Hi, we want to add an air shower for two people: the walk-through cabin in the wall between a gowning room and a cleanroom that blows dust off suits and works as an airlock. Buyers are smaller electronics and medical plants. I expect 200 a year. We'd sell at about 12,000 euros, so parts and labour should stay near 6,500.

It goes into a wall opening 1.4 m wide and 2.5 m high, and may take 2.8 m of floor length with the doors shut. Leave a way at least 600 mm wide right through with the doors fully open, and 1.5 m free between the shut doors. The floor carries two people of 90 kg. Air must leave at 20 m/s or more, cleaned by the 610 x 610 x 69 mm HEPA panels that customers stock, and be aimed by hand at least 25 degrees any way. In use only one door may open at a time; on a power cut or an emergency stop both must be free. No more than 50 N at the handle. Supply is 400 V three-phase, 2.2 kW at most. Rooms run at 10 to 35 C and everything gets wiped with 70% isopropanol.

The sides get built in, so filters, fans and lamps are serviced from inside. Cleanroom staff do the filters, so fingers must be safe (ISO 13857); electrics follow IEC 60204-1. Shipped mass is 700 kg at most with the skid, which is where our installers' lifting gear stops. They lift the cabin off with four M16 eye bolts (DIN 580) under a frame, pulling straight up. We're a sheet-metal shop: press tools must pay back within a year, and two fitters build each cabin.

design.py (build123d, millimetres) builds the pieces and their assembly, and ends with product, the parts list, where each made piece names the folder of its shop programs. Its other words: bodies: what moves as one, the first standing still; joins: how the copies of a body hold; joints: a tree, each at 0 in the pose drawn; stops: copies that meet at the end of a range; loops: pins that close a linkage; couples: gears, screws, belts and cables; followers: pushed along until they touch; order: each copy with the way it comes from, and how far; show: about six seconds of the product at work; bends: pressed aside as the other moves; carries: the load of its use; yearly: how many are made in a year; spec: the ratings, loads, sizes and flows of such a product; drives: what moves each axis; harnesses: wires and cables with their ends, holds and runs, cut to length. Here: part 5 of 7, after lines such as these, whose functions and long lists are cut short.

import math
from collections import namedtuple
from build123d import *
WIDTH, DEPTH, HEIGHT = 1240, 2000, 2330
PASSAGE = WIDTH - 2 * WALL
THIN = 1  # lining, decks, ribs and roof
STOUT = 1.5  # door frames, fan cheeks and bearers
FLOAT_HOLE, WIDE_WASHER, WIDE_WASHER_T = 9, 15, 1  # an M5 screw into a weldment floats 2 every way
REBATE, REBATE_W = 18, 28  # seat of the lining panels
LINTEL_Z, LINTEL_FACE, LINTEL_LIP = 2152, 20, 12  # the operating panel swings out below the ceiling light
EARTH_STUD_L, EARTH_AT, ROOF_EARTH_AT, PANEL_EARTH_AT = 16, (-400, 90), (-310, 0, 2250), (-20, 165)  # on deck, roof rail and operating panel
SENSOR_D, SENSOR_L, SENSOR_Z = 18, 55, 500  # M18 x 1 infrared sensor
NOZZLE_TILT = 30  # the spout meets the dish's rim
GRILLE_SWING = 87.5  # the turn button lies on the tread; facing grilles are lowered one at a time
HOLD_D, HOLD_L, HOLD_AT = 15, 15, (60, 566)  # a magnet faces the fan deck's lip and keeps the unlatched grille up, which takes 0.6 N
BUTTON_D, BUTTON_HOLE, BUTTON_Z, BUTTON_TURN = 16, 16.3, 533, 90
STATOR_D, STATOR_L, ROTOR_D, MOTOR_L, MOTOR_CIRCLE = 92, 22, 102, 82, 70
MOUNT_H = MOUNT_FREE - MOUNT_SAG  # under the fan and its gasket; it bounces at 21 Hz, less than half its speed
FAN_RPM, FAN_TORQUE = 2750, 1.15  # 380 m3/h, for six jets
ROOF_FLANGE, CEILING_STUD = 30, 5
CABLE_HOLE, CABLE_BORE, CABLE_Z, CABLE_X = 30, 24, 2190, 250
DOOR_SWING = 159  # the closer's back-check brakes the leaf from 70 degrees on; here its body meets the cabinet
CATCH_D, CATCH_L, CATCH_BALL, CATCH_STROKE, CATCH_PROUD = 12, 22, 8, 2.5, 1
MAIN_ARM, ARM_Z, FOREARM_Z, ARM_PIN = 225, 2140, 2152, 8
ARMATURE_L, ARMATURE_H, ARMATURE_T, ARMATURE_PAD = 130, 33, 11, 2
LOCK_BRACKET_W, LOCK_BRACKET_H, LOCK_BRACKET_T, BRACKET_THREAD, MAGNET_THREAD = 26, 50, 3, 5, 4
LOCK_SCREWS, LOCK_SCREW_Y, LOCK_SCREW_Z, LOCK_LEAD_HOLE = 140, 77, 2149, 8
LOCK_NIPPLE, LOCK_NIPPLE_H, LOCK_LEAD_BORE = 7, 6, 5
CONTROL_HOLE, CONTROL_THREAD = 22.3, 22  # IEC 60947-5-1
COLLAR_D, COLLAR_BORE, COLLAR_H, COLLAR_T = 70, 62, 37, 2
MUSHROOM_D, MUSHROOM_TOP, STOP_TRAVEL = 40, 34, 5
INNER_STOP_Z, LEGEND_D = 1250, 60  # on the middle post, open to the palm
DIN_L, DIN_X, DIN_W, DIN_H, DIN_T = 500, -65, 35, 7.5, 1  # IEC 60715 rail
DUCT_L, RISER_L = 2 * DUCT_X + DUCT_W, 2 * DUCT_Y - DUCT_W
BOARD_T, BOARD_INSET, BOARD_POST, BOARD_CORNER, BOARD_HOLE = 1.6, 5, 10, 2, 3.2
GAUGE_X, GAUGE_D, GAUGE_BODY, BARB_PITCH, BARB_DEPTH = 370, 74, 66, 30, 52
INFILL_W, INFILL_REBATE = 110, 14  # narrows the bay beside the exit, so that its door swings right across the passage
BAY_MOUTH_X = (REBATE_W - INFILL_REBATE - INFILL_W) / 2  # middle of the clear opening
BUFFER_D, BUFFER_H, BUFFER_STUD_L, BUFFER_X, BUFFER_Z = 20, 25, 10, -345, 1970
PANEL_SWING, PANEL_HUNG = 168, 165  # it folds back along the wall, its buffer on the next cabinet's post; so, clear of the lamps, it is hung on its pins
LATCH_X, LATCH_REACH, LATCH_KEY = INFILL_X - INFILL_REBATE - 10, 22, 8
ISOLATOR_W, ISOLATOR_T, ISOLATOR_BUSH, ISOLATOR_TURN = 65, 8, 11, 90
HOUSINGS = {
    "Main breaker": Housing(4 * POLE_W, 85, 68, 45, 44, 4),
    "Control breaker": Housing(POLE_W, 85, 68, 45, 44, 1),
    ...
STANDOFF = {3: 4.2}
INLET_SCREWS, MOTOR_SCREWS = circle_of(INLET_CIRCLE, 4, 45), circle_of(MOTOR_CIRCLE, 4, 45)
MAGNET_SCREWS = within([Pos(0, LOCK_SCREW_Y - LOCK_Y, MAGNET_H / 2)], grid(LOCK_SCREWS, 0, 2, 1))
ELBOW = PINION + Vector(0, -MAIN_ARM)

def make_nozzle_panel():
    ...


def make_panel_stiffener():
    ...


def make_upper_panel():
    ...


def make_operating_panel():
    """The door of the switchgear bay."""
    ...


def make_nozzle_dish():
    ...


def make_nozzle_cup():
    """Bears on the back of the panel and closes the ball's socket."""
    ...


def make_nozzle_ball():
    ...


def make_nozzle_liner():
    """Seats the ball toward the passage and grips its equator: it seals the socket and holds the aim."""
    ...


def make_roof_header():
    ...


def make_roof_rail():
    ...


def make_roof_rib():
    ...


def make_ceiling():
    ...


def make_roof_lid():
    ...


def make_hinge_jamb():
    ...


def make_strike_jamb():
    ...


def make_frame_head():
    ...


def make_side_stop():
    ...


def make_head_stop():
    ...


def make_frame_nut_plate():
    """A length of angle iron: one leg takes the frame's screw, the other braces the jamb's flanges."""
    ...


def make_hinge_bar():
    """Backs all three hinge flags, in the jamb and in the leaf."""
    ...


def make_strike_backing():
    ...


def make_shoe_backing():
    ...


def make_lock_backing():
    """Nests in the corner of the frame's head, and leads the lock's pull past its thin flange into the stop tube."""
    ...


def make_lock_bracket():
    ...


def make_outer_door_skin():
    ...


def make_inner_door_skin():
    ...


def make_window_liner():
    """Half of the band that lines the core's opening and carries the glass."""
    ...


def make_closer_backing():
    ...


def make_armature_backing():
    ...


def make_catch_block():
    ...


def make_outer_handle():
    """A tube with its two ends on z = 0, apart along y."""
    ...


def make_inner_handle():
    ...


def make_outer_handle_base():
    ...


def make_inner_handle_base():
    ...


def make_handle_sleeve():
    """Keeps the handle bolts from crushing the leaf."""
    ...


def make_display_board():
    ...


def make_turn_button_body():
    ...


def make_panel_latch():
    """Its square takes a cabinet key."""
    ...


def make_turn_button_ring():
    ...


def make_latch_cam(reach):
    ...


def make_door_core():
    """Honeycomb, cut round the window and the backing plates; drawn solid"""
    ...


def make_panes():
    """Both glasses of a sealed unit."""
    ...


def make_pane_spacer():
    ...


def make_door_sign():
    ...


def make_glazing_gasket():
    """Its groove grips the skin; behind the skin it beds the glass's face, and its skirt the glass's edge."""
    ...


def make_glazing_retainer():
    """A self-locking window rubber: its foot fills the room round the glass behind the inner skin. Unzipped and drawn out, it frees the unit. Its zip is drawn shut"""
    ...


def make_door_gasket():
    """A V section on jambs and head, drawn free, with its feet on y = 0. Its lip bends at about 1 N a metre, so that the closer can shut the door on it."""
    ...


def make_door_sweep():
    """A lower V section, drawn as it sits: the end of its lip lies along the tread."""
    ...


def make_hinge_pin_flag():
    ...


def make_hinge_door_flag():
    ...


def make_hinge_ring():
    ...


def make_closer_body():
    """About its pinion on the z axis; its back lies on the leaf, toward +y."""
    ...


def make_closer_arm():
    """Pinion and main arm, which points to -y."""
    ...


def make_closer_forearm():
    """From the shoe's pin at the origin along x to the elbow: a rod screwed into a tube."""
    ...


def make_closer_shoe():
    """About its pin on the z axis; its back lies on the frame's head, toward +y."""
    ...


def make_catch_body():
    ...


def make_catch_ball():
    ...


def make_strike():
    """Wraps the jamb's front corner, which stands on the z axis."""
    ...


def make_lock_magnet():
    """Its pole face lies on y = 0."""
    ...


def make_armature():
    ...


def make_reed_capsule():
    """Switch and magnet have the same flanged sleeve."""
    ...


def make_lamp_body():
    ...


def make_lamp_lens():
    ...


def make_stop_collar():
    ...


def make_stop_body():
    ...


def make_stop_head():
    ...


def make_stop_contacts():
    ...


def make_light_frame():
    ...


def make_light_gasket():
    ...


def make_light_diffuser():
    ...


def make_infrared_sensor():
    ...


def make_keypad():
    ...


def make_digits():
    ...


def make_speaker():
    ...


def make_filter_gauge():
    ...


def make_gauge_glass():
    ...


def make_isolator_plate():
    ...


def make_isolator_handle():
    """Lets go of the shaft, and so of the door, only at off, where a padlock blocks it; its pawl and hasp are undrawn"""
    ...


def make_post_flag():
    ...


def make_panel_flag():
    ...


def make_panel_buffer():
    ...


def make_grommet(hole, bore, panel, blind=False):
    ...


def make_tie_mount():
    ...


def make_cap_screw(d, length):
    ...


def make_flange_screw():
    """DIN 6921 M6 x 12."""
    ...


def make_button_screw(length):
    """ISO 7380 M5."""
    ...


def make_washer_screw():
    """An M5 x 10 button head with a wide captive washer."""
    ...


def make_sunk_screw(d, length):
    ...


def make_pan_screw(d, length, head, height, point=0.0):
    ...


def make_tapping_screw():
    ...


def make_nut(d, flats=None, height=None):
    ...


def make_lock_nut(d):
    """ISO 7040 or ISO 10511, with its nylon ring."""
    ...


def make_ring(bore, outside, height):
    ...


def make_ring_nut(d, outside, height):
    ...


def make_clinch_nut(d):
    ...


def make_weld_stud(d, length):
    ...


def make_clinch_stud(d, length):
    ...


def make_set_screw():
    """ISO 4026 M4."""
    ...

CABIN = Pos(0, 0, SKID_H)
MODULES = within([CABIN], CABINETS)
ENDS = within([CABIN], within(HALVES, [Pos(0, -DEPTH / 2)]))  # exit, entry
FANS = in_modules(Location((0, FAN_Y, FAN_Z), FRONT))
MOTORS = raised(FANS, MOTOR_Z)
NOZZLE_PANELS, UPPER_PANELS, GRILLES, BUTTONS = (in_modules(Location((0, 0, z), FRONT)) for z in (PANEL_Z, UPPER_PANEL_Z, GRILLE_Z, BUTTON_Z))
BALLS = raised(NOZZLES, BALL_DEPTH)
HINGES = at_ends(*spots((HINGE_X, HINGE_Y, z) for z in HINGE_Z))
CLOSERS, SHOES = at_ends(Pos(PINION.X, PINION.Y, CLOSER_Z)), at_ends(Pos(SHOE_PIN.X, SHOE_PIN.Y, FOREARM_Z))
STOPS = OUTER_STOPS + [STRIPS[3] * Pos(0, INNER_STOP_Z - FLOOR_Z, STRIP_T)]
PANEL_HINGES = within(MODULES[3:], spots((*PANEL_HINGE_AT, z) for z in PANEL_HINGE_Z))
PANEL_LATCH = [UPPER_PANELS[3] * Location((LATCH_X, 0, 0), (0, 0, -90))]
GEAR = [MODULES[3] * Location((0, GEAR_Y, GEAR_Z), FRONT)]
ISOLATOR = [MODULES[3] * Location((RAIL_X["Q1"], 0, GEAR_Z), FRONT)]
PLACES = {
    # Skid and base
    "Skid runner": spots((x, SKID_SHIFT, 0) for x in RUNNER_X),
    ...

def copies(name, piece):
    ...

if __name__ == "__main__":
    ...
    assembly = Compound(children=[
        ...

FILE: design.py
        *copies("Nozzle panel", make_nozzle_panel()),  # Nozzle panel
        *copies("Panel stiffener", make_panel_stiffener()),  # Panel stiffener
        *copies("Upper panel", make_upper_panel()),  # Upper panel
        *copies("Operating panel", make_operating_panel()),  # Operating panel
        *copies("Panel screw", make_washer_screw()),  # Panel screw
        *copies("Upper screw", make_washer_screw()),  # Upper screw
        *copies("Nozzle dish", make_nozzle_dish()),  # Nozzle dish
        *copies("Nozzle ball", make_nozzle_ball()),  # Nozzle ball
        *copies("Nozzle liner", make_nozzle_liner()),  # Nozzle liner
        *copies("Nozzle cup", make_nozzle_cup()),  # Nozzle cup
        *copies("Nozzle stud", make_weld_stud(4, 30)),  # Nozzle stud
        *copies("Nozzle nut", make_lock_nut(4)),  # Nozzle nut
        *copies("Roof header", make_roof_header()),  # Roof header
        *copies("Roof rail", make_roof_rail()),  # Roof rail
        *copies("Roof rib", make_roof_rib()),  # Roof rib
        *copies("Roof screw", make_flange_screw()),  # Roof screw
        *copies("Rail grommet", make_grommet(CABLE_HOLE, CABLE_BORE, THIN)),  # Rail grommet
        *copies("Rib grommet", make_grommet(CABLE_HOLE, CABLE_BORE, THIN)),  # Rib grommet
        *copies("Header grommet", make_grommet(CABLE_HOLE, CABLE_BORE, THIN)),  # Header grommet
        *copies("Ceiling", make_ceiling()),  # Ceiling
        *copies("Ceiling stud", make_clinch_stud(CEILING_STUD, 10)),  # Ceiling stud
        *copies("Ceiling nut", make_nut(5)),  # Ceiling nut
        *copies("Roof tie mount", make_tie_mount()),  # Roof tie mount
        *copies("Roof lid", make_roof_lid()),  # Roof lid
        *copies("Lid screw", make_tapping_screw()),  # Lid screw
        *copies("Light frame", make_light_frame()),  # Light frame
        *copies("Light diffuser", make_light_diffuser()),  # Light diffuser
        *copies("Light gasket", make_light_gasket()),  # Light gasket
        *copies("Light screw", make_pan_screw(4, 6, 8, 3.1)),  # Light screw
        *copies("Light nut", make_clinch_nut(4)),  # Light nut
        *copies("Hinge jamb", make_hinge_jamb()),  # Hinge jamb
        *copies("Strike jamb", make_strike_jamb()),  # Strike jamb
        *copies("Frame head", make_frame_head()),  # Frame head
        *copies("Side stop", make_side_stop()),  # Side stop
        *copies("Head stop", make_head_stop()),  # Head stop
        *copies("Frame nut plate", make_frame_nut_plate()),  # Frame nut plate
        *copies("Frame screw", make_washer_screw()),  # Frame screw
        *copies("Jamb hinge bar", make_hinge_bar()),  # Jamb hinge bar
        *copies("Strike backing", make_strike_backing()),  # Strike backing
        *copies("Shoe backing", make_shoe_backing()),  # Shoe backing
        *copies("Door gasket", make_door_gasket()),  # Door gasket
        *copies("Strike", make_strike()),  # Strike
        *copies("Strike screw", make_sunk_screw(3, 8)),  # Strike screw
        *copies("Lock bracket", make_lock_bracket()),  # Lock bracket
        *copies("Lock backing", make_lock_backing()),  # Lock backing
        *copies("Bracket screw", make_button_screw(10)),  # Bracket screw
        *copies("Lock grommet", make_grommet(LOCK_LEAD_HOLE, LOCK_LEAD_BORE, STOUT + LOCK_BRACKET_T)),  # Lock grommet
        *copies("Lock magnet", make_lock_magnet()),  # Lock magnet
        *copies("Magnet screw", make_cap_screw(4, 10)),  # Magnet screw
        *copies("Reed switch", make_reed_capsule()),  # Reed switch
        *copies("Outer door skin", make_outer_door_skin()),  # Outer door skin
        *copies("Inner door skin", make_inner_door_skin()),  # Inner door skin
        *copies("Door core", make_door_core()),  # Door core
        *copies("Window liner", make_window_liner()),  # Window liner
        *copies("Leaf hinge bar", make_hinge_bar()),  # Leaf hinge bar
        *copies("Closer backing", make_closer_backing()),  # Closer backing
        *copies("Armature backing", make_armature_backing()),  # Armature backing
        *copies("Catch block", make_catch_block()),  # Catch block
        *copies("Pane", make_panes()),  # Pane
        *copies("Pane spacer", make_pane_spacer()),  # Pane spacer
        *copies("Glazing gasket", make_glazing_gasket()),  # Glazing gasket
        *copies("Glazing retainer", make_glazing_retainer()),  # Glazing retainer
        *copies("Door sign", make_door_sign()),  # Door sign
        *copies("Door sweep", make_door_sweep()),  # Door sweep
        *copies("Hinge pin flag", make_hinge_pin_flag()),  # Hinge pin flag
        *copies("Hinge ring", make_hinge_ring()),  # Hinge ring
        *copies("Hinge door flag", make_hinge_door_flag()),  # Hinge door flag
        *copies("Jamb hinge screw", make_sunk_screw(4, 10)),  # Jamb hinge screw
        *copies("Leaf hinge screw", make_sunk_screw(4, 10)),  # Leaf hinge screw
        *copies("Outer handle", make_outer_handle()),  # Outer handle
        *copies("Outer handle base", make_outer_handle_base()),  # Outer handle base
        *copies("Inner handle", make_inner_handle()),  # Inner handle
        *copies("Inner handle base", make_inner_handle_base()),  # Inner handle base
        *copies("Handle sleeve", make_handle_sleeve()),  # Handle sleeve
        *copies("Handle bolt", make_cap_screw(8, 70)),  # Handle bolt

        *copies("Handle set screw", make_set_screw()),  # Handle set screw
        *copies("Catch body", make_catch_body()),  # Catch body
        *copies("Catch ball", make_catch_ball()),  # Catch ball
        *copies("Armature", make_armature()),  # Armature
        *copies("Armature pad", make_ring(6.4, 24, ARMATURE_PAD)),  # Armature pad
        *copies("Armature screw", make_sunk_screw(6, 20)),  # Armature screw
        *copies("Reed magnet", make_reed_capsule()),  # Reed magnet
        *copies("Closer body", make_closer_body()),  # Closer body
        *copies("Closer arm", make_closer_arm()),  # Closer arm
        *copies("Closer forearm", make_closer_forearm()),  # Closer forearm
        *copies("Closer shoe", make_closer_shoe()),  # Closer shoe
        *copies("Closer screw", make_pan_screw(5, 12, 9.5, 3.7)),  # Closer screw
        *copies("Shoe screw", make_pan_screw(5, 12, 9.5, 3.7)),  # Shoe screw
        *copies("Red lamp body", make_lamp_body()),  # Red lamp body
        *copies("Red lamp lens", make_lamp_lens()),  # Red lamp lens
        *copies("Red lamp nut", make_ring_nut(CONTROL_THREAD, 29, 5)),  # Red lamp nut
        *copies("Green lamp body", make_lamp_body()),  # Green lamp body
        *copies("Green lamp lens", make_lamp_lens()),  # Green lamp lens
        *copies("Green lamp nut", make_ring_nut(CONTROL_THREAD, 29, 5)),  # Green lamp nut
        *copies("Stop collar", make_stop_collar()),  # Stop collar
        *copies("Stop legend", make_ring(CONTROL_HOLE, LEGEND_D, COLLAR_T)),  # Stop legend
        *copies("Stop body", make_stop_body()),  # Stop body
        *copies("Stop head", make_stop_head()),  # Stop head
        *copies("Stop nut", make_ring_nut(CONTROL_THREAD, 29, 5)),  # Stop nut
        *copies("Stop contacts", make_stop_contacts()),  # Stop contacts
        *copies("Stop tie mount", make_tie_mount()),  # Stop tie mount
        *copies("Infrared sensor", make_infrared_sensor()),  # Infrared sensor
        *copies("Sensor nut", make_nut(SENSOR_D, 24, 4)),  # Sensor nut
        *copies("Sensor tie mount", make_tie_mount()),  # Sensor tie mount
        *copies("Keypad", make_keypad()),  # Keypad
        *copies("Display standoff", make_ring(3, STANDOFF[3], BOARD_POST)),  # Display standoff
        *copies("Display board", make_display_board()),  # Display board
        *copies("Digits", make_digits()),  # Digits
        *copies("Display screw", make_pan_screw(3, 6, 5.6, 2.4)),  # Display screw
        *copies("Speaker", make_speaker()),  # Speaker
        *copies("Speaker screw", make_pan_screw(3, 8, 5.6, 2.4)),  # Speaker screw
        *copies("Speaker nut", make_nut(3)),  # Speaker nut
        *copies("Filter gauge", make_filter_gauge()),  # Filter gauge
        *copies("Gauge glass", make_gauge_glass()),  # Gauge glass
        *copies("Gauge nut", make_ring_nut(GAUGE_BODY, GAUGE_D + 4, 6)),  # Gauge nut
        *copies("Panel tie mount", make_tie_mount()),  # Panel tie mount
        *copies("Deck tie mount", make_tie_mount()),  # Deck tie mount
        *copies("Post hinge flag", make_post_flag()),  # Post hinge flag
        *copies("Panel hinge flag", make_panel_flag()),  # Panel hinge flag
        *copies("Panel buffer", make_panel_buffer()),  # Panel buffer
        *copies("Buffer nut", make_lock_nut(6)),  # Buffer nut
        *copies("Panel latch body", make_turn_button_body()),  # Panel latch body
        *copies("Panel latch", make_panel_latch()),  # Panel latch
        *copies("Panel latch O-ring", make_turn_button_ring()),  # Panel latch O-ring
        *copies("Panel latch cam", make_latch_cam(LATCH_REACH)),  # Panel latch cam
        *copies("Panel latch nut", make_nut(BUTTON_D, 19, 4)),  # Panel latch nut
        *copies("Isolator plate", make_isolator_plate()),  # Isolator plate
        *copies("Isolator handle", make_isolator_handle()),  # Isolator handle
        *copies("Isolator nut", make_ring_nut(CONTROL_THREAD, 29, 5)),  # Isolator nut
    ])


# ======== What each piece is

WHITE, SILVER = "#e6e6ea paint", "#9aa2aa paint"
PAINTED, PAINTED_BAR, PLATED_BAR = ("steel DC01", WHITE), ("mild steel S235", WHITE), ("mild steel S235", "zinc steel")
FAN_STEEL, PLATED = ("steel DC01", "grey paint"), ("steel DC01", "zinc steel")
BRUSHED, POLISHED = ("stainless steel 304", "stainless steel"), ("stainless steel 304", "polished stainless steel")
SWITCHGEAR = ("PA6-GF30 V0", "light grey plastic")
COARSE = {4: 0.7, 5: 0.8, 6: 1}

MOTOR = "external-rotor fan motor 102, three-phase 400 V 450 W, 2750 rpm, two 6202 bearings"
MOUNT = "rubber buffer mount 20 x 20 M6, stud 18 mm and tapped hole, 40 Shore A"
HEPA_FILTER = "mini-pleat HEPA filter 610 x 610 x 69, 99.99% at 0.3 micron, with gasket"
PREFILTER = "panel prefilter G3, 738 x 420 x 15"
LATCH = "quarter-turn wing latch 16 mm, cam 14"
CEILING_LIGHT = "cleanroom LED panel lamp 300 x 300, 24 V 12 W, with gasket"
HINGE = "lift-off flag hinge 106 x 16, stainless, 45 kg a pair"
CATCH = "adjustable ball catch M12 x 22 with a slotted nose and a nylon thread lock, stainless, light spring of 8 N"
LOCK = "electromagnetic lock 1800 N, 24 V 4 W, 170 x 41 x 30"
CLOSER = "hydraulic door closer EN 1154 size 2, with back-check, regular arm and shoe"
GLAZING = "sealed double-glazed unit 470 x 1298, corners R62, toughened glass 4 + 24 + 4"
MAIN_BREAKER = "circuit breaker 4-pole C6 400 V, suitable for isolation, with rotary drive and 6 mm shaft"
ISOLATOR_HANDLE = "door-coupling rotary handle 65 x 65, red on yellow, padlockable, with door interlock"
PANEL_HINGE = "weld-on lift-off flag hinge 60 x 8, stainless"
KEY_LATCH = "quarter-turn cabinet latch 16 mm, 8 mm square insert, cam 22"
LAMP = "signal lamp 22 mm with a raised {} lens, LED, 24 V 0.5 W, screw terminals"
EMERGENCY_STOP = "emergency stop button 22 mm with a flat 40 mm head, twist release, two NC blocks of 6 A"
INFRARED = "photoelectric sensor M18, infrared, diffuse 600 mm with background suppression, PNP 24 V"  # a bright wall faces it
PRESSURE_GAUGE = "differential pressure gauge 74 mm, 0 to 500 Pa"
GLAND = "cable gland M20 x 1.5 with locknut, nylon, for cables of 7 to 13 mm"


def made(folder, material, finish):
    return {"folder": folder, "material": material, "finish": finish}


def unit(name, material, finish, grams, **more):
    return {"bought": name, "material": material, "finish": finish, "grams": grams, **more}


def stainless(standard):
    return {"bought": standard, "material": "stainless steel 304", "finish": "stainless steel"}


def patched(standard):
    """A screw that turns or shakes. It is ordered with a locking patch to DIN 267-28, for which its code has no word"""
    return stainless(standard)


def hardened(standard):
    """A clinch fastener of the grade for stainless sheet, which is harder than the sheet."""
    return {**stainless(standard), "material": "stainless steel 420, hardened"}


def point(frame, x=0, y=0, z=0):
    return [round(value, 3) for value in (frame * Pos(x, y, z)).position]


def way(frame, x=0, y=0, z=0):
    return [round(b - a, 3) for a, b in zip(point(frame), point(frame, x, y, z))]


def thread(d, start, end, male=False, pitch=None, at=Pos(0, 0)):
    return {"male": male, "d": d, "pitch": pitch or COARSE[d], "from": point(at, z=start), "to": point(at, z=end)}


def weld_stud(d, length, material):
    return unit(f"weld stud M{d} x {length}, ISO 13918 PT, {material}", material, material, round(0.0052 * d * d * length, 1), threads=[thread(d, 2, length, male=True)])


def lamp_body(colour):
    return unit(LAMP.format(colour), "PA6", "black plastic", 14, threads=[thread(CONTROL_THREAD, 0, -27, male=True, pitch=1.5)])


def control_nut(name):
    return unit(name, "PA6", "black plastic", 2, threads=[thread(CONTROL_THREAD, 0, 5, pitch=1.5)])


def caulk(grams):
    return unit("neutral-cure cleanroom silicone caulk, white, from a 310 ml cartridge", "silicone", "#f6f6f8 plastic", grams)


GROMMET = unit("rubber grommet for a 30 mm hole, 30 x 24, 1 mm panel", "rubber", "black rubber", 4, flexible=True)
TIE_MOUNT = unit("self-adhesive cable tie mount 28 x 28", "PA6", "white plastic", 2.4)
FOAM_TAPE = unit("closed-cell EPDM foam tape 8 x 5, self-adhesive", "foam", "black foam", 42)
FLANGE_SCREW = unit("hexagon flange screw DIN 6921 M6 x 12, stainless", *BRUSHED, 7.5, threads=[thread(6, -1, -12, male=True)])
WASHER_SCREW = unit("hexagon socket button head screw M5 x 10 with a captive washer 15 x 1, ISO 10644, stainless", *BRUSHED, 3.6, threads=[thread(5, 0, WIDE_WASHER_T - 10, male=True)])

PIECES = {
    "Skid runner": made("skid_runner", "pine", "walnut"),
    "Skid slat": made("skid_slat", "pine", "teak"),
    "Front drilled slat": made("front_drilled_slat", "pine", "teak"),
    "Rear drilled slat": made("rear_drilled_slat", "pine", "teak"),
    "Nail": unit("nail 2.8 x 65, flat head 6.5, steel", "mild steel wire", "bright steel", 3.2),
    "Base plate": made("base_plate", *PAINTED),
    "Base channel": made("base_channel", *PAINTED),
    "Base nut": {"bought": "CLINCH M6"},
    "Transit bolt": {"bought": "ISO4017 M10x35"},
    "Transit washer": {"bought": "ISO7089 M10"},
    "Transit nut": {"bought": "ISO4032 M10"},
    "Anchor plug": unit("rubber grommet, blind, for a 30 mm hole, 1.2 mm panel", "rubber", "black rubber", 4, flexible=True),
    "Tread": made("tread", *BRUSHED),
    "Ramp": made("ramp", *BRUSHED),
    "Ramp channel": made("ramp_channel", *BRUSHED),
    "Ramp nut": {"bought": "CLINCH M6"},
    "Ramp screw": FLANGE_SCREW,
    # Cabinets
    "Plain skin": made("plain_skin", *PAINTED),
    "Joint skin": made("joint_skin", *PAINTED),
    "Control skin": made("control_skin", *PAINTED),
    "Left post": made("left_post", *PAINTED),
    "Sensor post": made("sensor_post", *PAINTED),
    "Right post": made("right_post", *PAINTED),
    "Lintel": made("lintel", *PAINTED),
    "Bay infill": made("bay_infill", *PAINTED),
    "Cabinet floor": made("cabinet_floor", *PAINTED),
    "Fan deck": made("fan_deck", *PAINTED),
    "Upper deck": made("upper_deck", *PAINTED),
    "Gauge deck": made("gauge_deck", *PAINTED),
    "Cabinet cap": made("cabinet_cap", *PAINTED),
    "Control cap": made("control_cap", *PAINTED),
    "Gland cap": made("gland_cap", *PAINTED),
    "Lifting angle": made("lifting_angle", *PAINTED),
    "Lifting socket": made("lifting_socket", *PAINTED_BAR),
    "Rib": made("rib", *PAINTED),
    "Wall web": made("wall_web", *PAINTED),
    "HEPA seat": made("hepa_seat", *PAINTED),
    "Filter holder": made("filter_holder", *PAINTED),
    "Fan bearer": made("fan_bearer", *PAINTED),
    "Keeper": made("keeper", *PAINTED),
    "Keeper pad": unit("self-adhesive rubber pad 30 x 8 x 2", "rubber EPDM", "black rubber", 0.6),
    "Conduit": made("conduit", *PAINTED_BAR),
    "Conduit bush": unit("push-in end bush for 25 mm conduit", "PA6", "black plastic", 2),
    "Conduit seal": unit("sealing plug for 25 mm conduit, one cable of 7 mm", "rubber EPDM", "black rubber", 6),
    "Twin conduit seal": unit("sealing plug for 25 mm conduit, cables of 7 and 5.2 mm", "rubber EPDM", "black rubber", 6),
    "Deck grommet": unit("sealing grommet for a 12 mm hole and a cable of 5.2 mm, 1 mm panel", "rubber EPDM", "black rubber", 1, flexible=True),
    "Pressure tap": made("pressure_tap", *BRUSHED),
    "Earth stud": weld_stud(6, EARTH_STUD_L, "mild steel S235"),
    "Roof earth stud": weld_stud(6, EARTH_STUD_L, "mild steel S235"),
    "Panel earth stud": weld_stud(6, EARTH_STUD_L, "stainless steel 304"),
    "Earth washer": stainless("ISO7089 M6"),
    "Earth lug": unit("bare ring lug DIN 46234, M6, for 1.5 to 2.5 mm2", "copper, tinned", "tin", 1),
    "Earth nut": {"bought": "ISO7040 M6"},
    "Cabinet tie mount": TIE_MOUNT,
    "Post tie mount": TIE_MOUNT,
    "Panel standoff": made("panel_standoff", *PAINTED_BAR),
    "Upper standoff": made("panel_standoff", *PAINTED_BAR),
    "Deck standoff": made("panel_standoff", *PAINTED_BAR),
    "Roof nut": {"bought": "CLINCH M6"},
    "Clamp pillar": made("clamp_pillar", *PAINTED_BAR),
    "Bearer nut": {"bought": "CLINCH M6"},
    "Base screw": FLANGE_SCREW,
    "Joint bolt": stainless("ISO4762 M6x12"),
    "Joint nut": stainless("ISO4032 M6"),
    "Joint strip": made("joint_strip", *BRUSHED),
    "Sensor strip": made("sensor_strip", *BRUSHED),
    "Seam sealant": caulk(152),
    "Deck sealant": caulk(20),
    "Ceiling sealant": caulk(9),
    # Switchgear
    "Gear bracket": made("gear_bracket", *PAINTED),
    "Gear plate": made("gear_plate", "galvanised steel DX51D", "zinc steel"),
    "Plate nut": {"bought": "CLINCH M6"},
    "Plate screw": FLANGE_SCREW,
    "DIN rail": unit("top-hat rail 35 x 7.5, IEC 60715, 500 long", "zinc steel", "zinc steel", 175),
    "Rail rivet": unit("blind rivet ISO 15979, 4.8 x 8, steel", "mild steel", "zinc steel", 2, set=True),
    "Wire duct": unit(f"slotted wiring duct 30 x 45, {DUCT_L} long", "PVC", "grey plastic", 130),
    "Riser duct": unit(f"slotted wiring duct 30 x 45, {RISER_L} long", "PVC", "grey plastic", 48),
    "Duct cover": unit(f"snap-on cover for wiring duct 30, {DUCT_L} long", "PVC", "grey plastic", 40, flexible=True),
    "Riser cover": unit(f"snap-on cover for wiring duct 30, {RISER_L} long", "PVC", "grey plastic", 14, flexible=True),
    "Gear screw": {"bought": "TAPPING 4.2x9.5"},
    "Main breaker": unit(MAIN_BREAKER, *SWITCHGEAR, 480),
    "Isolator shaft": unit(MAIN_BREAKER, "zinc steel", "zinc steel", 45),
    "Control breaker": unit("circuit breaker 1-pole C4 230 V", *SWITCHGEAR, 105),
    "Contactor": unit("mini contactor 9 A AC-3, three poles and one auxiliary contact, coil 24 V DC 3 W", *SWITCHGEAR, 130),
    "Overload relay": unit("thermal overload relay 3-pole 0.63 to 1 A, on a rail base", *SWITCHGEAR, 180),
    "Power supply": unit("rail power supply in a metal case, 230 V to 24 V 5 A 120 W", "aluminium", "aluminium", 432),
    "Terminal": unit("three-pole feed-through terminal block for a 35 mm rail, 2.5 mm2", *SWITCHGEAR, 24),
    "Earth terminal": unit("earth terminal that clamps a 35 mm rail, 2.5 mm2", SWITCHGEAR[0], "#8fb523 plastic", 10),
    "End clamp": unit("end clamp for a 35 mm rail", *SWITCHGEAR, 8),
    "Board standoff": {"bought": "STANDOFF M3x10"},
    "Control board": made("control_board", "FR4", "green"),
    "Board screw": {"bought": "ISO7045 M3x6"},
    "Supply gland": unit(GLAND, "PA6", "light grey plastic", 13, threads=[thread(20, 0, -8, male=True, pitch=1.5)]),
    "Gland nut": unit(GLAND, "PA6", "light grey plastic", 2, threads=[thread(20, 0, 6, pitch=1.5)]),
    # Fans
    "Front cheek": made("front_cheek", *FAN_STEEL),
    "Scroll wrapper": made("scroll_wrapper", *FAN_STEEL),
    "Rear cheek": made("rear_cheek", *FAN_STEEL),
    "Outlet flange": made("outlet_flange", *FAN_STEEL),
    "Outlet gasket": made("outlet_gasket", "foam", "black foam"),
    "Fan foot": made("fan_foot", *FAN_STEEL),
    "Cheek nut": {"bought": "CLINCH M6"},
    "Inlet ring": made("inlet_ring", *PLATED),
    "Inlet guard": made("inlet_guard", *PLATED),
    "Motor spider": made("motor_spider", *PLATED_BAR),
    "Inlet screw": patched("ISO4762 M6x20"),
    "Motor stator": unit(MOTOR, "aluminium, copper and electrical steel", "aluminium", 1990, threads=[thread(5, 0, -10, at=place) for place in MOTOR_SCREWS]),
    "Motor rotor": unit(MOTOR, "steel and aluminium", "black paint", 1400, threads=[thread(5, -MOTOR_L, 10 - MOTOR_L, at=place) for place in MOTOR_SCREWS]),
    "Stator screw": patched("ISO4762 M5x18"),
    "Wheel plate": made("wheel_plate", *PLATED),
    "Fan blade": made("fan_blade", *PLATED),
    "Wheel shroud": made("wheel_shroud", *PLATED),
    "Wheel screw": patched("ISO4762 M5x10"),
    "Mount plates": unit(MOUNT, "zinc steel", "zinc steel", 14.4, threads=[thread(6, 0, -18, male=True), thread(6, MOUNT_H, MOUNT_H - 6)]),
    "Mount rubber": unit(MOUNT, "rubber, 40 shore a", "black rubber", 5.6, flexible=True),
    "Fan packer": made("fan_packer", "aluminium 5052-H32", "aluminium"),
    "Mount screw": patched("ISO4762 M6x16"),
    # Filters
    "HEPA frame": unit(HEPA_FILTER, "aluminium", "aluminium", 1600),
    "HEPA pleats": unit(HEPA_FILTER, "glass fibre filter paper", "white paper", 2200),
    "HEPA gasket": unit(HEPA_FILTER, "foam", "black foam", 60),
    "Clamp bar": made("clamp_bar", *PLATED),
    "Clamp screw": FLANGE_SCREW,
    "Grille": made("grille", *BRUSHED),
    "Grille magnet": {"bought": f"MAGNET {HOLD_D}x{HOLD_L}"},
    "Prefilter frame": unit(PREFILTER, "aluminium", "aluminium", 290),
    "Prefilter mat": unit(PREFILTER, "polyester filter felt", "white felt", 90),
    "Prefilter rail": made("prefilter_rail", *BRUSHED),
    "Prefilter stud": hardened("STUD M4x12"),
    "Knurled nut": stainless("DIN466 M4"),
    "Grille pin": made("grille_pin", "stainless steel 303", "stainless steel"),
    "Pivot washer": {"bought": "NYLON M5"},
    "Pivot clip": stainless("DIN6799 4"),
    "Turn button body": unit(LATCH, "zinc", "chrome", 30, threads=[thread(BUTTON_D, 0, -REBATE, male=True, pitch=1)]),
    "Turn button": unit(LATCH, "zinc", "chrome", 40),
    "Turn button O-ring": unit(LATCH, "rubber NBR", "black rubber", 0.06, flexible=True),
    "Turn button cam": unit(LATCH, "zinc steel", "zinc steel", 6),
    "Turn button nut": unit(LATCH, "zinc steel", "zinc steel", 4, threads=[thread(BUTTON_D, 0, 4, pitch=1)]),
    # Lining and nozzles
    "Panel tape": FOAM_TAPE,
    "Bay tape": FOAM_TAPE,
    "Nozzle panel": made("nozzle_panel", *BRUSHED),
    "Panel stiffener": made("panel_stiffener", *BRUSHED),
    "Upper panel": made("upper_panel", *BRUSHED),
    "Operating panel": made("operating_panel", *BRUSHED),
    "Panel screw": WASHER_SCREW,
    "Upper screw": WASHER_SCREW,
    "Nozzle dish": made("nozzle_dish", *POLISHED),
    "Nozzle ball": made("nozzle_ball", *POLISHED),
    "Nozzle liner": made("nozzle_liner", "silicone", "grey rubber"),
    "Nozzle cup": made("nozzle_cup", *BRUSHED),
    "Nozzle stud": weld_stud(4, 30, "stainless steel 304"),
    "Nozzle nut": stainless("ISO10511 M4"),  # drawn up until the liner is nipped
    # Roof
    "Roof header": made("roof_header", *PAINTED),
    "Roof rail": made("roof_rail", *PAINTED),
    "Roof rib": made("roof_rib", *PAINTED),
    "Roof screw": FLANGE_SCREW,
    "Rail grommet": GROMMET,
    "Rib grommet": GROMMET,
    "Header grommet": GROMMET,
    "Ceiling": made("ceiling", *BRUSHED),
    "Ceiling stud": hardened("STUD M5x10"),
    "Ceiling nut": stainless("ISO4032 M5"),
    "Roof tie mount": TIE_MOUNT,
    "Roof lid": made("roof_lid", *PAINTED),
    "Lid screw": {"bought": "TAPPING 4.2x9.5"},
    "Light frame": unit(CEILING_LIGHT, "aluminium", "aluminium", 450),
    "Light diffuser": unit(CEILING_LIGHT, "acrylic", "white plastic", 350),
    "Light gasket": unit(CEILING_LIGHT, "foam", "black foam", 2),
    "Light screw": patched("ISO7045 M4x6"),
    "Light nut": hardened("CLINCH M4"),
    # Door frames
    "Hinge jamb": made("hinge_jamb", *PAINTED),
    "Strike jamb": made("strike_jamb", *PAINTED),
    "Frame head": made("frame_head", *PAINTED),
    "Side stop": made("side_stop", *PAINTED_BAR),
    "Head stop": made("head_stop", *PAINTED_BAR),
    "Frame nut plate": made("frame_nut_plate", *PAINTED_BAR),
    "Frame screw": WASHER_SCREW,
    "Jamb hinge bar": made("hinge_bar", *PAINTED_BAR),
    "Strike backing": made("strike_backing", *PAINTED_BAR),
    "Shoe backing": made("shoe_backing", *PAINTED_BAR),
    "Door gasket": unit("silicone lip seal, V section 9 x 6.5, self-adhesive", "silicone", "black rubber", 78, flexible=True),
    "Strike": unit("lipped strike plate 37 mm for a ball catch", "stainless steel 420", "blackened steel", 12),
    "Strike screw": patched("ISO10642 M3x8"),
    "Lock bracket": made("lock_bracket", *BRUSHED),
    "Lock backing": made("lock_backing", *PAINTED_BAR),
    "Bracket screw": patched("ISO7380 M5x10"),
    "Lock grommet": unit("rubber grommet for an 8 mm hole, 8 x 5, 4.5 mm panel", "rubber", "black rubber", 0.6, flexible=True),
    "Lock magnet": unit(LOCK, "steel and aluminium", "aluminium", 950, threads=[thread(MAGNET_THREAD, 0, -10, at=place) for place in MAGNET_SCREWS]),
    "Magnet screw": patched("ISO4762 M4x10"),
    "Reed switch": unit("recessed reed door switch 10 x 25, 24 V 0.1 A", "ABS", "white plastic", 8),
    # Door leaves
    "Outer door skin": made("outer_door_skin", *PAINTED),
    "Inner door skin": made("inner_door_skin", *PAINTED),
    "Door core": unit("aluminium honeycomb core 38 mm, cut to size", "aluminium honeycomb", "aluminium", 1040),
    "Window liner": made("window_liner", "aluminium 5052-H32", "aluminium"),
    "Leaf hinge bar": made("leaf_hinge_bar", *PAINTED_BAR),
    "Closer backing": made("closer_backing", *PLATED_BAR),
    "Armature backing": made("armature_backing", *PLATED_BAR),
    "Catch block": made("catch_block", *PLATED_BAR),
    "Pane": unit(GLAZING, "glass", "clear", 12140),
    "Pane spacer": unit(GLAZING, "aluminium", "black paint", 500),
    "Glazing gasket": unit("EPDM glazing gasket, S section for 1 mm sheet", "rubber EPDM", "black rubber", 830),
    "Glazing retainer": unit("self-locking EPDM glazing gasket for 1 mm sheet, 75 Shore A, ASTM C542", "rubber EPDM", "black rubber", 920),
    "Door sign": unit("acrylic door sign 68 x 95 x 2, self-adhesive", "acrylic", "#10a8e0 plastic", 15),
    "Door sweep": unit("silicone lip seal, V section 9 x 5, self-adhesive", "silicone", "black rubber", 10, flexible=True),
    "Hinge pin flag": unit(HINGE, "stainless steel 304", "stainless steel", 130),
    "Hinge ring": unit(HINGE, "brass", "brass", 1),
    "Hinge door flag": unit(HINGE, "stainless steel 304", "stainless steel", 95),
    "Jamb hinge screw": patched("ISO10642 M4x10"),
    "Leaf hinge screw": patched("ISO10642 M4x10"),
    "Outer handle": made("outer_handle", *POLISHED),
    "Outer handle base": made("outer_handle_base", *POLISHED),
    "Inner handle": made("inner_handle", *POLISHED),
    "Inner handle base": made("inner_handle_base", *POLISHED),
    "Handle sleeve": made("handle_sleeve", "aluminium 6061-T6", "aluminium"),
    "Handle bolt": patched("ISO4762 M8x70"),
    "Handle set screw": patched("ISO4026 M4x6"),
    "Catch body": unit(CATCH, "stainless steel 303", "blackened steel", 13, threads=[thread(CATCH_D, -CATCH_L, 0, male=True, pitch=1.75)]),
    "Catch ball": unit(CATCH, "stainless steel 420", "stainless steel", 2),
    "Armature": unit("armature plate 130 x 33 x 11 with two guide pins, for an electromagnetic lock", "soft iron", "zinc steel", 360),
    "Armature pad": unit("rubber washer 6.4 x 24 x 2", "rubber", "black rubber", 1),
    "Armature screw": patched("ISO10642 M6x20"),  # left so that the armature can rock on its pad
    "Reed magnet": unit("recessed door contact magnet 10 x 25", "ABS", "white plastic", 9),
    "Closer body": unit(CLOSER, "aluminium", SILVER, 850),
    "Closer arm": unit(CLOSER, "steel", SILVER, 330),
    "Closer forearm": unit(CLOSER, "steel", SILVER, 140),
    "Closer shoe": unit(CLOSER, "steel", SILVER, 60),
    "Closer screw": patched("ISO7045 M5x12"),
    "Shoe screw": patched("ISO7045 M5x12"),
    # Controls
    "Red lamp body": lamp_body("red"),
    "Red lamp lens": unit(LAMP.format("red"), "PC", "#a01018 plastic", 3.6),
    "Red lamp nut": control_nut(LAMP.format("red")),
    "Green lamp body": lamp_body("green"),
    "Green lamp lens": unit(LAMP.format("green"), "PC", "#087040 plastic", 3.6),
    "Green lamp nut": control_nut(LAMP.format("green")),
    "Stop collar": unit("guard collar 70 mm for a 22 mm emergency stop", "PA6", "#f0a818 plastic", 30),
    "Stop legend": unit("yellow legend plate 60 mm for a 22 mm emergency stop", "PA6", "#f0a818 plastic", 6),
    "Stop body": unit(EMERGENCY_STOP, "PA6", "black plastic", 12, threads=[thread(CONTROL_THREAD, 0, -11, male=True, pitch=1.5)]),
    "Stop head": unit(EMERGENCY_STOP, "PA6", "#d02410 plastic", 22),
    "Stop nut": control_nut(EMERGENCY_STOP),
    "Stop contacts": unit(EMERGENCY_STOP, "PA6", "grey plastic", 28),
    "Stop tie mount": TIE_MOUNT,
    "Infrared sensor": unit(INFRARED, "ABS", "black plastic", 40, threads=[thread(SENSOR_D, 0, -40, male=True, pitch=1)]),
    "Sensor nut": unit(INFRARED, "ABS", "black plastic", 2, threads=[thread(SENSOR_D, 0, 4, pitch=1)]),
    "Sensor tie mount": TIE_MOUNT,
    "Keypad": unit("membrane keypad 170 x 110, five keys, self-adhesive", "PET", "#1f4f8f plastic", 25),
    "Display standoff": hardened("STANDOFF M3x10"),
    "Display board": made("display_board", "FR4", "green"),
    "Digits": unit("two-digit seven-segment LED display 0.8 inch, red", "epoxy", "#400808 plastic", 9),
    "Display screw": {"bought": "ISO7045 M3x6"},
    "Speaker": unit("voice loudspeaker 66 x 66, plastic cone, 8 ohm, 3 W", "zinc steel", "black paint", 138),
    "Speaker screw": patched("ISO7045 M3x8"),
    "Speaker nut": stainless("ISO4032 M3"),
    "Filter gauge": unit(PRESSURE_GAUGE, "ABS", "white plastic", 150, threads=[thread(GAUGE_BODY, 0, -20, male=True, pitch=1.5)]),
    "Gauge glass": unit(PRESSURE_GAUGE, "acrylic", "clear", 8),
    "Gauge nut": unit(PRESSURE_GAUGE, "ABS", "black plastic", 8, threads=[thread(GAUGE_BODY, 0, 6, pitch=1.5)]),
    "Panel tie mount": TIE_MOUNT,
    "Deck tie mount": TIE_MOUNT,
    "Post hinge flag": unit(PANEL_HINGE, *BRUSHED, 12),
    "Panel hinge flag": unit(PANEL_HINGE, *BRUSHED, 12),
    "Panel buffer": unit("rubber stop buffer 20 x 25, one stud M6 x 10, 55 Shore A", "rubber EPDM", "black rubber", 15, threads=[thread(6, 0, -BUFFER_STUD_L, male=True)]),
    "Buffer nut": stainless("ISO7040 M6"),
    "Panel latch body": unit(KEY_LATCH, "zinc", "chrome", 30, threads=[thread(BUTTON_D, 0, -REBATE, male=True, pitch=1)]),
    "Panel latch": unit(KEY_LATCH, "zinc", "chrome", 22),
    "Panel latch O-ring": unit(KEY_LATCH, "rubber NBR", "black rubber", 0.06, flexible=True),
    "Panel latch cam": unit(KEY_LATCH, "zinc steel", "zinc steel", 7),
    "Panel latch nut": unit(KEY_LATCH, "zinc steel", "zinc steel", 4, threads=[thread(BUTTON_D, 0, 4, pitch=1)]),
    "Isolator plate": unit(ISOLATOR_HANDLE, "PA6", "#f0c018 plastic", 40, threads=[thread(CONTROL_THREAD, 0, -ISOLATOR_BUSH, male=True, pitch=1.5)]),
    "Isolator handle": unit(ISOLATOR_HANDLE, "PA6", "#d02410 plastic", 32),
    "Isolator nut": control_nut(ISOLATOR_HANDLE),
}


# ======== Joins


def every(*pieces):
    return [f"{piece}-{n + 1}" for piece in pieces for n in range(len(PLACES[piece]))]


def share(piece, k, of):
    """The copies of a piece in the k-th of so many like sub-assemblies."""
    count = len(PLACES[piece]) // of
    return every(piece)[k * count : (k + 1) * count]


def place_of(copy):
    piece, _, number = copy.rpartition("-")
    return PLACES[piece][int(number) - 1]


def joined(how, host, *pieces):
    """Joins each copy of the pieces to the copies of the host in the same sub-assembly."""
    (hosts, *groups), joins = (every(piece) if isinstance(piece, str) else piece for piece in (host, *pieces)), []
    for guests in groups:
        count = max(len(hosts), len(guests))
        joins += [[guests[n * len(guests) // count], hosts[n * len(hosts) // count], how] for n in range(count)]
    return joins


SKINS = [skin for k in range(2) for piece in ("Plain skin", "Joint skin", "Control skin") for skin in share(piece, k, 2)]
POSTS = [post for pair in zip(every("Left post", "Sensor post"), every("Right post")) for post in pair]
UPPER_DECKS, CAPS = every("Upper deck", "Gauge deck"), ["Cabinet cap-1", "Control cap-1", "Cabinet cap-2", "Gland cap-1"]
END_SKINS, CONDUIT_SEALS = [skin for skin in SKINS if skin not in every("Joint skin")], every("Conduit seal", "Twin conduit seal")
DECKS = [deck for pair in zip(every("Fan deck"), UPPER_DECKS) for deck in pair]
JAMBS = [f"{kind} jamb-{n}" for n in (1, 2) for kind in ("Hinge", "Strike")]
TAPES = every("Panel tape", "Bay tape")

# Laps are spot welded, butts and corners TIG stitched and ground flush, the plenums' seams welded tight, studs welded by capacitor discharge or drawn arc.
JOINS = [
    *joined("weld", "Base plate", "Base channel"),
    *joined("press", "Base plate", "Base nut", "Ramp nut"),
    *joined("weld", "Ramp", "Ramp channel"),
    *joined("glue", "Base plate", "Tread", "Seam sealant"),
    *([left, right, "weld"] for left, right in zip(SKINS[::2], SKINS[1::2])),
    *([post, skin, "weld"] for post, skin in zip(POSTS, SKINS)),
    *joined("weld", SKINS, "Cabinet floor", "Fan deck", UPPER_DECKS, CAPS, "Rib", "HEPA seat"),
    *joined("weld", POSTS, "Cabinet floor", "Fan deck", UPPER_DECKS, CAPS, "Lintel"),
    *joined("weld", "Lifting angle", END_SKINS, "Lifting socket"),
    *joined("weld", CAPS, "Lifting socket"),
    *joined("weld", "Plain skin", "Wall web"),
    *joined("weld", every("Left post")[::2], "Wall web"),
    *joined("press", POSTS, "Roof nut"),
    *joined("weld", POSTS, "Panel standoff"),
    *joined("weld", POSTS[:6], "Upper standoff"),
    *joined("weld", DECKS, "Deck standoff"),
    *joined("glue", POSTS, TAPES),
    *joined("glue", DECKS, TAPES),
    *joined("glue", "Lintel", TAPES),
    *joined("glue", "Bay infill", "Bay tape"),
    *joined("glue", UPPER_DECKS, "Deck sealant"),
    *joined("glue", SKINS, "Seam sealant"),
    *joined("glue", SKINS[::2], "Cabinet tie mount"),
    *joined("glue", 2 * ["Control skin-2"] + 3 * ["Control skin-1"], "Post tie mount"),
    *joined("glue", ["Right post-1", "Left post-2", "Right post-3"], "Joint strip"),
    *joined("glue", "Sensor post", "Sensor strip"),
    *joined("glue", ["Joint skin-4"], "Sensor tie mount", "Stop tie mount"),
    *joined("glue", "Gauge deck", "Deck tie mount"),
    *joined("weld", "Sensor post", "Post hinge flag"),
    *joined("weld", "Bay infill", POSTS[-1:], every("Lintel")[-1:], "Gauge deck"),
    *joined("weld", SKINS[-2:], "Gear bracket"),
    *joined("press", "Gear bracket", "Plate nut"),
    *joined("weld", "Cabinet floor", "Fan bearer"),
    *joined("weld", "Fan deck", "HEPA seat", "Keeper", "Conduit"),
    *joined("glue", "Keeper", "Keeper pad"),
    *joined("weld", UPPER_DECKS, "HEPA seat", "Conduit", "Earth stud"),
    *joined("weld", "Gauge deck", "Pressure tap"),
    *joined("weld", "HEPA seat", "Filter holder"),
    *joined("weld", "Filter holder", "Clamp pillar"),
    *joined("rests", "HEPA frame", "Filter holder"),  # on the sill; the bars press it on its gasket
    *joined("press", "Fan bearer", "Bearer nut"),
    *joined("press", "Conduit", "Conduit bush", CONDUIT_SEALS),
    *joined("weld", "Scroll wrapper", "Front cheek", "Rear cheek", "Outlet flange"),
    *joined("weld", [f"{kind} cheek-{n + 1}" for n in range(len(FANS)) for kind in ("Front", "Rear")], "Fan foot", "Outlet flange"),
    *joined("press", "Front cheek", "Cheek nut"),
    *joined("glue", "Outlet flange", "Outlet gasket"),
    *joined("weld", "Wheel plate", "Fan blade"),
    *joined("weld", "Wheel shroud", "Fan blade"),
    *joined("press", "Grille", "Prefilter stud"),
    *joined("glue", "Grille", "Grille magnet"),
    *joined("weld", "Nozzle panel", "Panel stiffener"),
    *joined("weld", "Nozzle dish", "Nozzle stud"),
    *(join for rail in every("Roof rail") for join in joined("weld", [rail], "Roof header", "Roof rib")),
    *joined("weld", ["Roof rail-2"], "Roof earth stud"),
    *joined("press", "Ceiling", "Ceiling stud", "Light nut"),
    *joined("glue", "Ceiling", "Roof tie mount", "Ceiling sealant"),
    *joined("weld", JAMBS, "Frame head", "Side stop", "Frame nut plate"),
    *joined("weld", "Hinge jamb", "Jamb hinge bar"),
    *joined("weld", "Strike jamb", "Strike backing"),
    *joined("weld", "Frame head", "Head stop", "Shoe backing", "Lock backing"),
    *joined("glue", "Frame head", "Reed switch"),
    *joined("glue", "Door gasket", "Side stop", "Head stop"),
    *joined("glue", "Inner door skin", "Armature backing"),
    *joined("glue", "Door core", "Outer door skin", "Inner door skin", "Window liner", "Reed magnet"),
    *joined("glue", "Outer door skin", "Inner door skin", "Leaf hinge bar", "Closer backing", "Catch block", "Door sweep"),
    *joined("glue", "Pane", "Door sign"),
    *joined("weld", "Outer handle", "Outer handle base"),
    *joined("glue", "Operating panel", "Keypad", "Panel tie mount"),
    *joined("weld", "Operating panel", "Panel earth stud", "Panel hinge flag"),
    *joined("press", "Operating panel", "Display standoff"),
    *joined("solder", "Display board", "Digits"),
    *joined("press", "Gear plate", "Board standoff"),
    *joined("clamp", "DIN rail", "End clamp"),
    *joined("snap", "Wire duct", "Duct cover"),
    *joined("snap", "Riser duct", "Riser cover"),
]


# ======== What moves

BODIES, JOINTS, END_STOPS, LOOPS, FOLLOWERS, DRIVES = {"cabin": []}, [], [], [], [], []


def moving(name, kind, on, copies, frame, axis, stops=(), **more):
    """A body and its joint, which lies at the frame's origin along its z axis; stops are (value, copy, copy)."""
    BODIES[name] = copies
    JOINTS.append({"name": name, "type": kind, "on": on, "moves": name, "at": point(frame), "axis": way(frame, z=axis), **more})
    END_STOPS.extend({"joint": name, "at": value, "between": pair} for value, *pair in stops)


LEAF_PIECES = (
    "Outer door skin", "Inner door skin", "Door core", "Window liner", "Leaf hinge bar", "Closer backing", "Armature backing", "Catch block",
    "Pane", "Pane spacer", "Glazing gasket", "Glazing retainer", "Door sign", "Door sweep", "Hinge door flag", "Leaf hinge screw", "Outer handle", "Outer handle base", "Inner handle", "Inner handle base",
    "Handle sleeve", "Handle bolt", "Handle set screw", "Catch body", "Armature", "Armature pad", "Armature screw", "Reed magnet", "Closer body", "Closer screw",
)
GRILLE_PIECES = ("Grille", "Grille magnet", "Prefilter frame", "Prefilter mat", "Prefilter rail", "Prefilter stud", "Knurled nut", "Turn button body", "Turn button nut")
WHEEL_PIECES = ("Motor rotor", "Wheel plate", "Fan blade", "Wheel shroud", "Wheel screw")
CONSOLE_PIECES = (
    "Operating panel", "Panel hinge flag", "Panel buffer", "Buffer nut", "Panel earth stud", "Panel tie mount", "Panel latch body", "Panel latch nut", "Isolator plate", "Isolator nut", "Keypad",
    "Display standoff", "Display board", "Digits", "Display screw", "Speaker", "Speaker screw", "Speaker nut",
)
EARTH_SET = ("Earth washer", "Earth lug", "Earth nut")

for k, end in enumerate(("exit", "entry")):
    n, door = k + 1, f"{end} door"
    leaf = [copy for piece in LEAF_PIECES for copy in share(piece, k, 2)]
    moving(door, "hinge", "cabin", leaf, HINGES[3 * k + 1], -1, [(0, f"Armature-{n}", f"Lock magnet-{n}"), (DOOR_SWING, f"Closer body-{n}", f"Plain skin-{n}")], range=[0, DOOR_SWING])
    moving(f"{end} closer arm", "hinge", door, [f"Closer arm-{n}"], CLOSERS[k], 1)
    moving(f"{end} closer forearm", "hinge", "cabin", [f"Closer forearm-{n}"], SHOES[k], 1)
    LOOPS.append({"between": [f"{end} closer arm", f"{end} closer forearm"], "at": point(ENDS[k], ELBOW.X, ELBOW.Y, FOREARM_Z), "axis": [0, 0, 1]})
    moving(f"{end} catch", "slide", door, [f"Catch ball-{n}"], PLACES["Catch ball"][k], -1, range=[0, CATCH_STROKE])
    FOLLOWERS.append({"joint": f"{end} catch", "between": [f"Catch ball-{n}", f"Strike-{n}"], "toward": -1})

for k, motor in enumerate(MOTORS):
    n = k + 1
    moving(f"fan {n}", "hinge", "cabin", [copy for piece in WHEEL_PIECES for copy in share(piece, k, 4)], motor * Pos(0, 0, -MOTOR_L / 2), 1)
    DRIVES.append({"joint": f"fan {n}", "by": [f"Motor stator-{n}", f"Motor rotor-{n}"], "rated": FAN_TORQUE, "peak": 2 * FAN_TORQUE, "speed": 6 * FAN_RPM, "brake": False})
    flap = [copy for piece in GRILLE_PIECES for copy in share(piece, k, 4)]
    ends = [(0, f"Grille-{n}", TAPES[k]), (GRILLE_SWING, f"Turn button-{n}", "Tread-1")]
    latched = {"after": {f"turn button {n}": BUTTON_TURN}, "holds_by": [f"Turn button cam-{n}", f"Keeper pad-{n}"]}
    moving(f"grille {n}", "hinge", "cabin", flap, PLACES["Grille pin"][2 * k], 1, ends, range=[0, GRILLE_SWING], **latched)
    ends = [(value, f"Turn button-{n}", f"Turn button body-{n}") for value in (0, BUTTON_TURN)]
    spindle = [f"{piece}-{n}" for piece in ("Turn button", "Turn button O-ring", "Turn button cam")]
    moving(f"turn button {n}", "hinge", f"grille {n}", spindle, BUTTONS[k], 1, ends, range=[0, BUTTON_TURN], holds_by=[spindle[1], f"Turn button body-{n}"])

for n, ball in enumerate(BALLS, 1):
    aim = {"tilt": [-NOZZLE_TILT, NOZZLE_TILT], "lean": [-NOZZLE_TILT, NOZZLE_TILT], "turn": [-180, 180]}
    moving(f"nozzle {n}", "ball", "cabin", [f"Nozzle ball-{n}"], ball, -1, range=aim, holds_by=[f"Nozzle liner-{n}", f"Nozzle ball-{n}"])

for n, button in enumerate(STOPS, 1):
    moving(f"stop button {n}", "slide", "cabin", [f"Stop head-{n}"], button, -1, [(value, f"Stop head-{n}", f"Stop body-{n}") for value in (0, STOP_TRAVEL)], range=[0, STOP_TRAVEL])

# The switchgear bay opens with a key, once the isolator is off.
ends = [(0, "Operating panel-1", "Bay tape-1"), (PANEL_SWING, "Panel buffer-1", "Joint strip-3")]
latched = {"after": {"panel latch": BUTTON_TURN, "isolator": ISOLATOR_TURN}, "holds_by": ["Panel latch cam-1", "Bay infill-1"]}
moving("operating panel", "hinge", "cabin", every(*CONSOLE_PIECES) + [every(piece)[-1] for piece in EARTH_SET], PANEL_HINGES[0], -1, ends, range=[0, PANEL_SWING], **latched)
ends = [(value, "Panel latch-1", "Panel latch body-1") for value in (0, BUTTON_TURN)]
spindle = every("Panel latch", "Panel latch O-ring", "Panel latch cam")
moving("panel latch", "hinge", "operating panel", spindle, PANEL_LATCH[0], 1, ends, range=[0, BUTTON_TURN], holds_by=[spindle[1], "Panel latch body-1"])
ends = [(value, "Isolator handle-1", "Isolator plate-1") for value in (0, ISOLATOR_TURN)]
moving("isolator", "hinge", "operating panel", every("Isolator handle"), ISOLATOR[0], 1, ends, range=[0, ISOLATOR_TURN])
moving("isolator shaft", "hinge", "cabin", every("Isolator shaft"), ISOLATOR[0], 1)
COUPLES = [{"follows": "isolator shaft", "drive": "isolator", "ratio": 1, "between": ["Isolator shaft-1", "Isolator handle-1"]}]


# ======== Order of assembly

TO_PASSAGE = (0, -PASSAGE / 2, 0)  # from a cabinet
UNDER_LOCK = [(0, -70, 0), (0, 0, -300), TO_PASSAGE]
OUT_OF_POST = [(0, 70, 0), (100, 0, 0), TO_PASSAGE]
OUT_OF_BAY = [(0, -20, 0), (BAY_MOUTH_X, 0, -LINTEL_LIP), TO_PASSAGE]
OFF_PINS = [(0, -15, 0), (0, 0, -300), (0, -200, 0), (DEPTH, 0, 0)]


def put(copies, frame, travel, x=0, y=0, z=0):
    """One step; the copies come from that way of the frame."""
    return {"put": copies, "from": way(frame, x, y, z), "travel": travel}


def driven(copies, travel=30, z=1):
    """Steps for copies that come along their own z axes, one step for each way."""
    ways = {}
    for copy in copies:
        ways.setdefault(tuple(way(place_of(copy), z=z)), []).append(copy)
    return [{"put": same, "from": list(direction), "travel": travel} for direction, same in ways.items()]


def led(copies, frame, *moves):
    """One step along several moves of the frame, from the copies' place outward."""
    return {"put": copies, "path": [way(frame, *move) for move in moves]}


def built_aside(name, steps, frame, travel, **direction):
    return [{"group": name, "steps": steps}, put([f"@{name}"], frame, travel, **direction)]


def picker(k, of):
    return lambda *pieces: [copy for piece in pieces for copy in share(piece, k, of)]


def with_nuts(piece, nut, which, travel):
    """Top hats that get their clinch nuts before they are welded in."""
    steps = []
    for n in which:
        copy = every(piece)[n]
        steps += built_aside(copy.lower(), [{"put": [copy]}, *driven(share(nut, n, len(PLACES[piece])), 50)], place_of(copy), travel, z=1)
    return steps


def deck_steps(n, travel):
    """A deck gets its standoff, and is let down into its cabinet."""
    return built_aside(DECKS[n].lower(), [{"put": [DECKS[n]]}, *driven([every("Deck standoff")[n]])], CABIN, travel, z=1)


def fan_steps(k):
    its, fan = picker(k, 4), FANS[k]
    wheel = [{"put": its("Wheel plate")}, put(its("Fan blade"), fan, 20, z=1), put(its("Wheel shroud"), fan, 20, z=1)]
    runner = [
        {"put": its("Motor spider")},
        put(its("Inlet guard"), fan, 30, z=-1),
        put(its("Motor stator", "Motor rotor"), fan, 30, z=-1),
        *driven(its("Stator screw")),
        put(its("Inlet ring"), fan, 100, z=-1),
        *built_aside(f"wheel {k + 1}", wheel, fan, 70, z=-1),
        *driven(its("Wheel screw")),
    ]
    return [
        {"put": its("Front cheek")},
        *driven(its("Cheek nut")),
        put(its("Scroll wrapper"), fan, 30, z=-1),
        put(its("Rear cheek"), fan, 30, z=-1),
        *driven(its("Outlet flange")),
        put(its("Fan foot"), fan, 70, y=-1),
        *driven(its("Outlet gasket")),
        *built_aside(f"motor and wheel {k + 1}", runner, fan, 110, z=1),
        *driven(its("Inlet screw")),
    ]


def stop_steps(k):
    its = picker(k, 3)
    front = [*driven([every("Stop collar", "Stop legend")[k]]), *driven(its("Stop body", "Stop head"), 60)]
    if k < 2:
        return [*front, *driven(its("Stop nut")), led(its("Stop contacts"), MODULES[3 - 2 * k], (-2 * INFILL_W, 0, 0), TO_PASSAGE)]
    return [*front, *(led(its(piece), MODULES[3], *OUT_OF_POST) for piece in ("Stop nut", "Stop contacts"))]

def gear_steps():
    devices = sorted(every(*HOUSINGS), key=lambda copy: (GEAR[0].inverse() * place_of(copy)).position.X)
    with_it = {"Main breaker-1": every("Isolator shaft")}
    return [
        {"put": every("Gear plate")},
        *driven(every("Board standoff"), z=-1),
        *driven(every("DIN rail")),
        *driven(every("Rail rivet")),
        *(put([device, *with_it.get(device, [])], GEAR[0], DIN_L + 100, x=-1) for device in reversed(devices)),  # they also snap on and off singly from the front
        *driven(every("Wire duct"), 130),
        *driven(every("Riser duct"), 130),
        *driven(every("Gear screw"), 130),
        *driven(every("Control board"), 130),
        *driven(every("Board screw")),
    ]
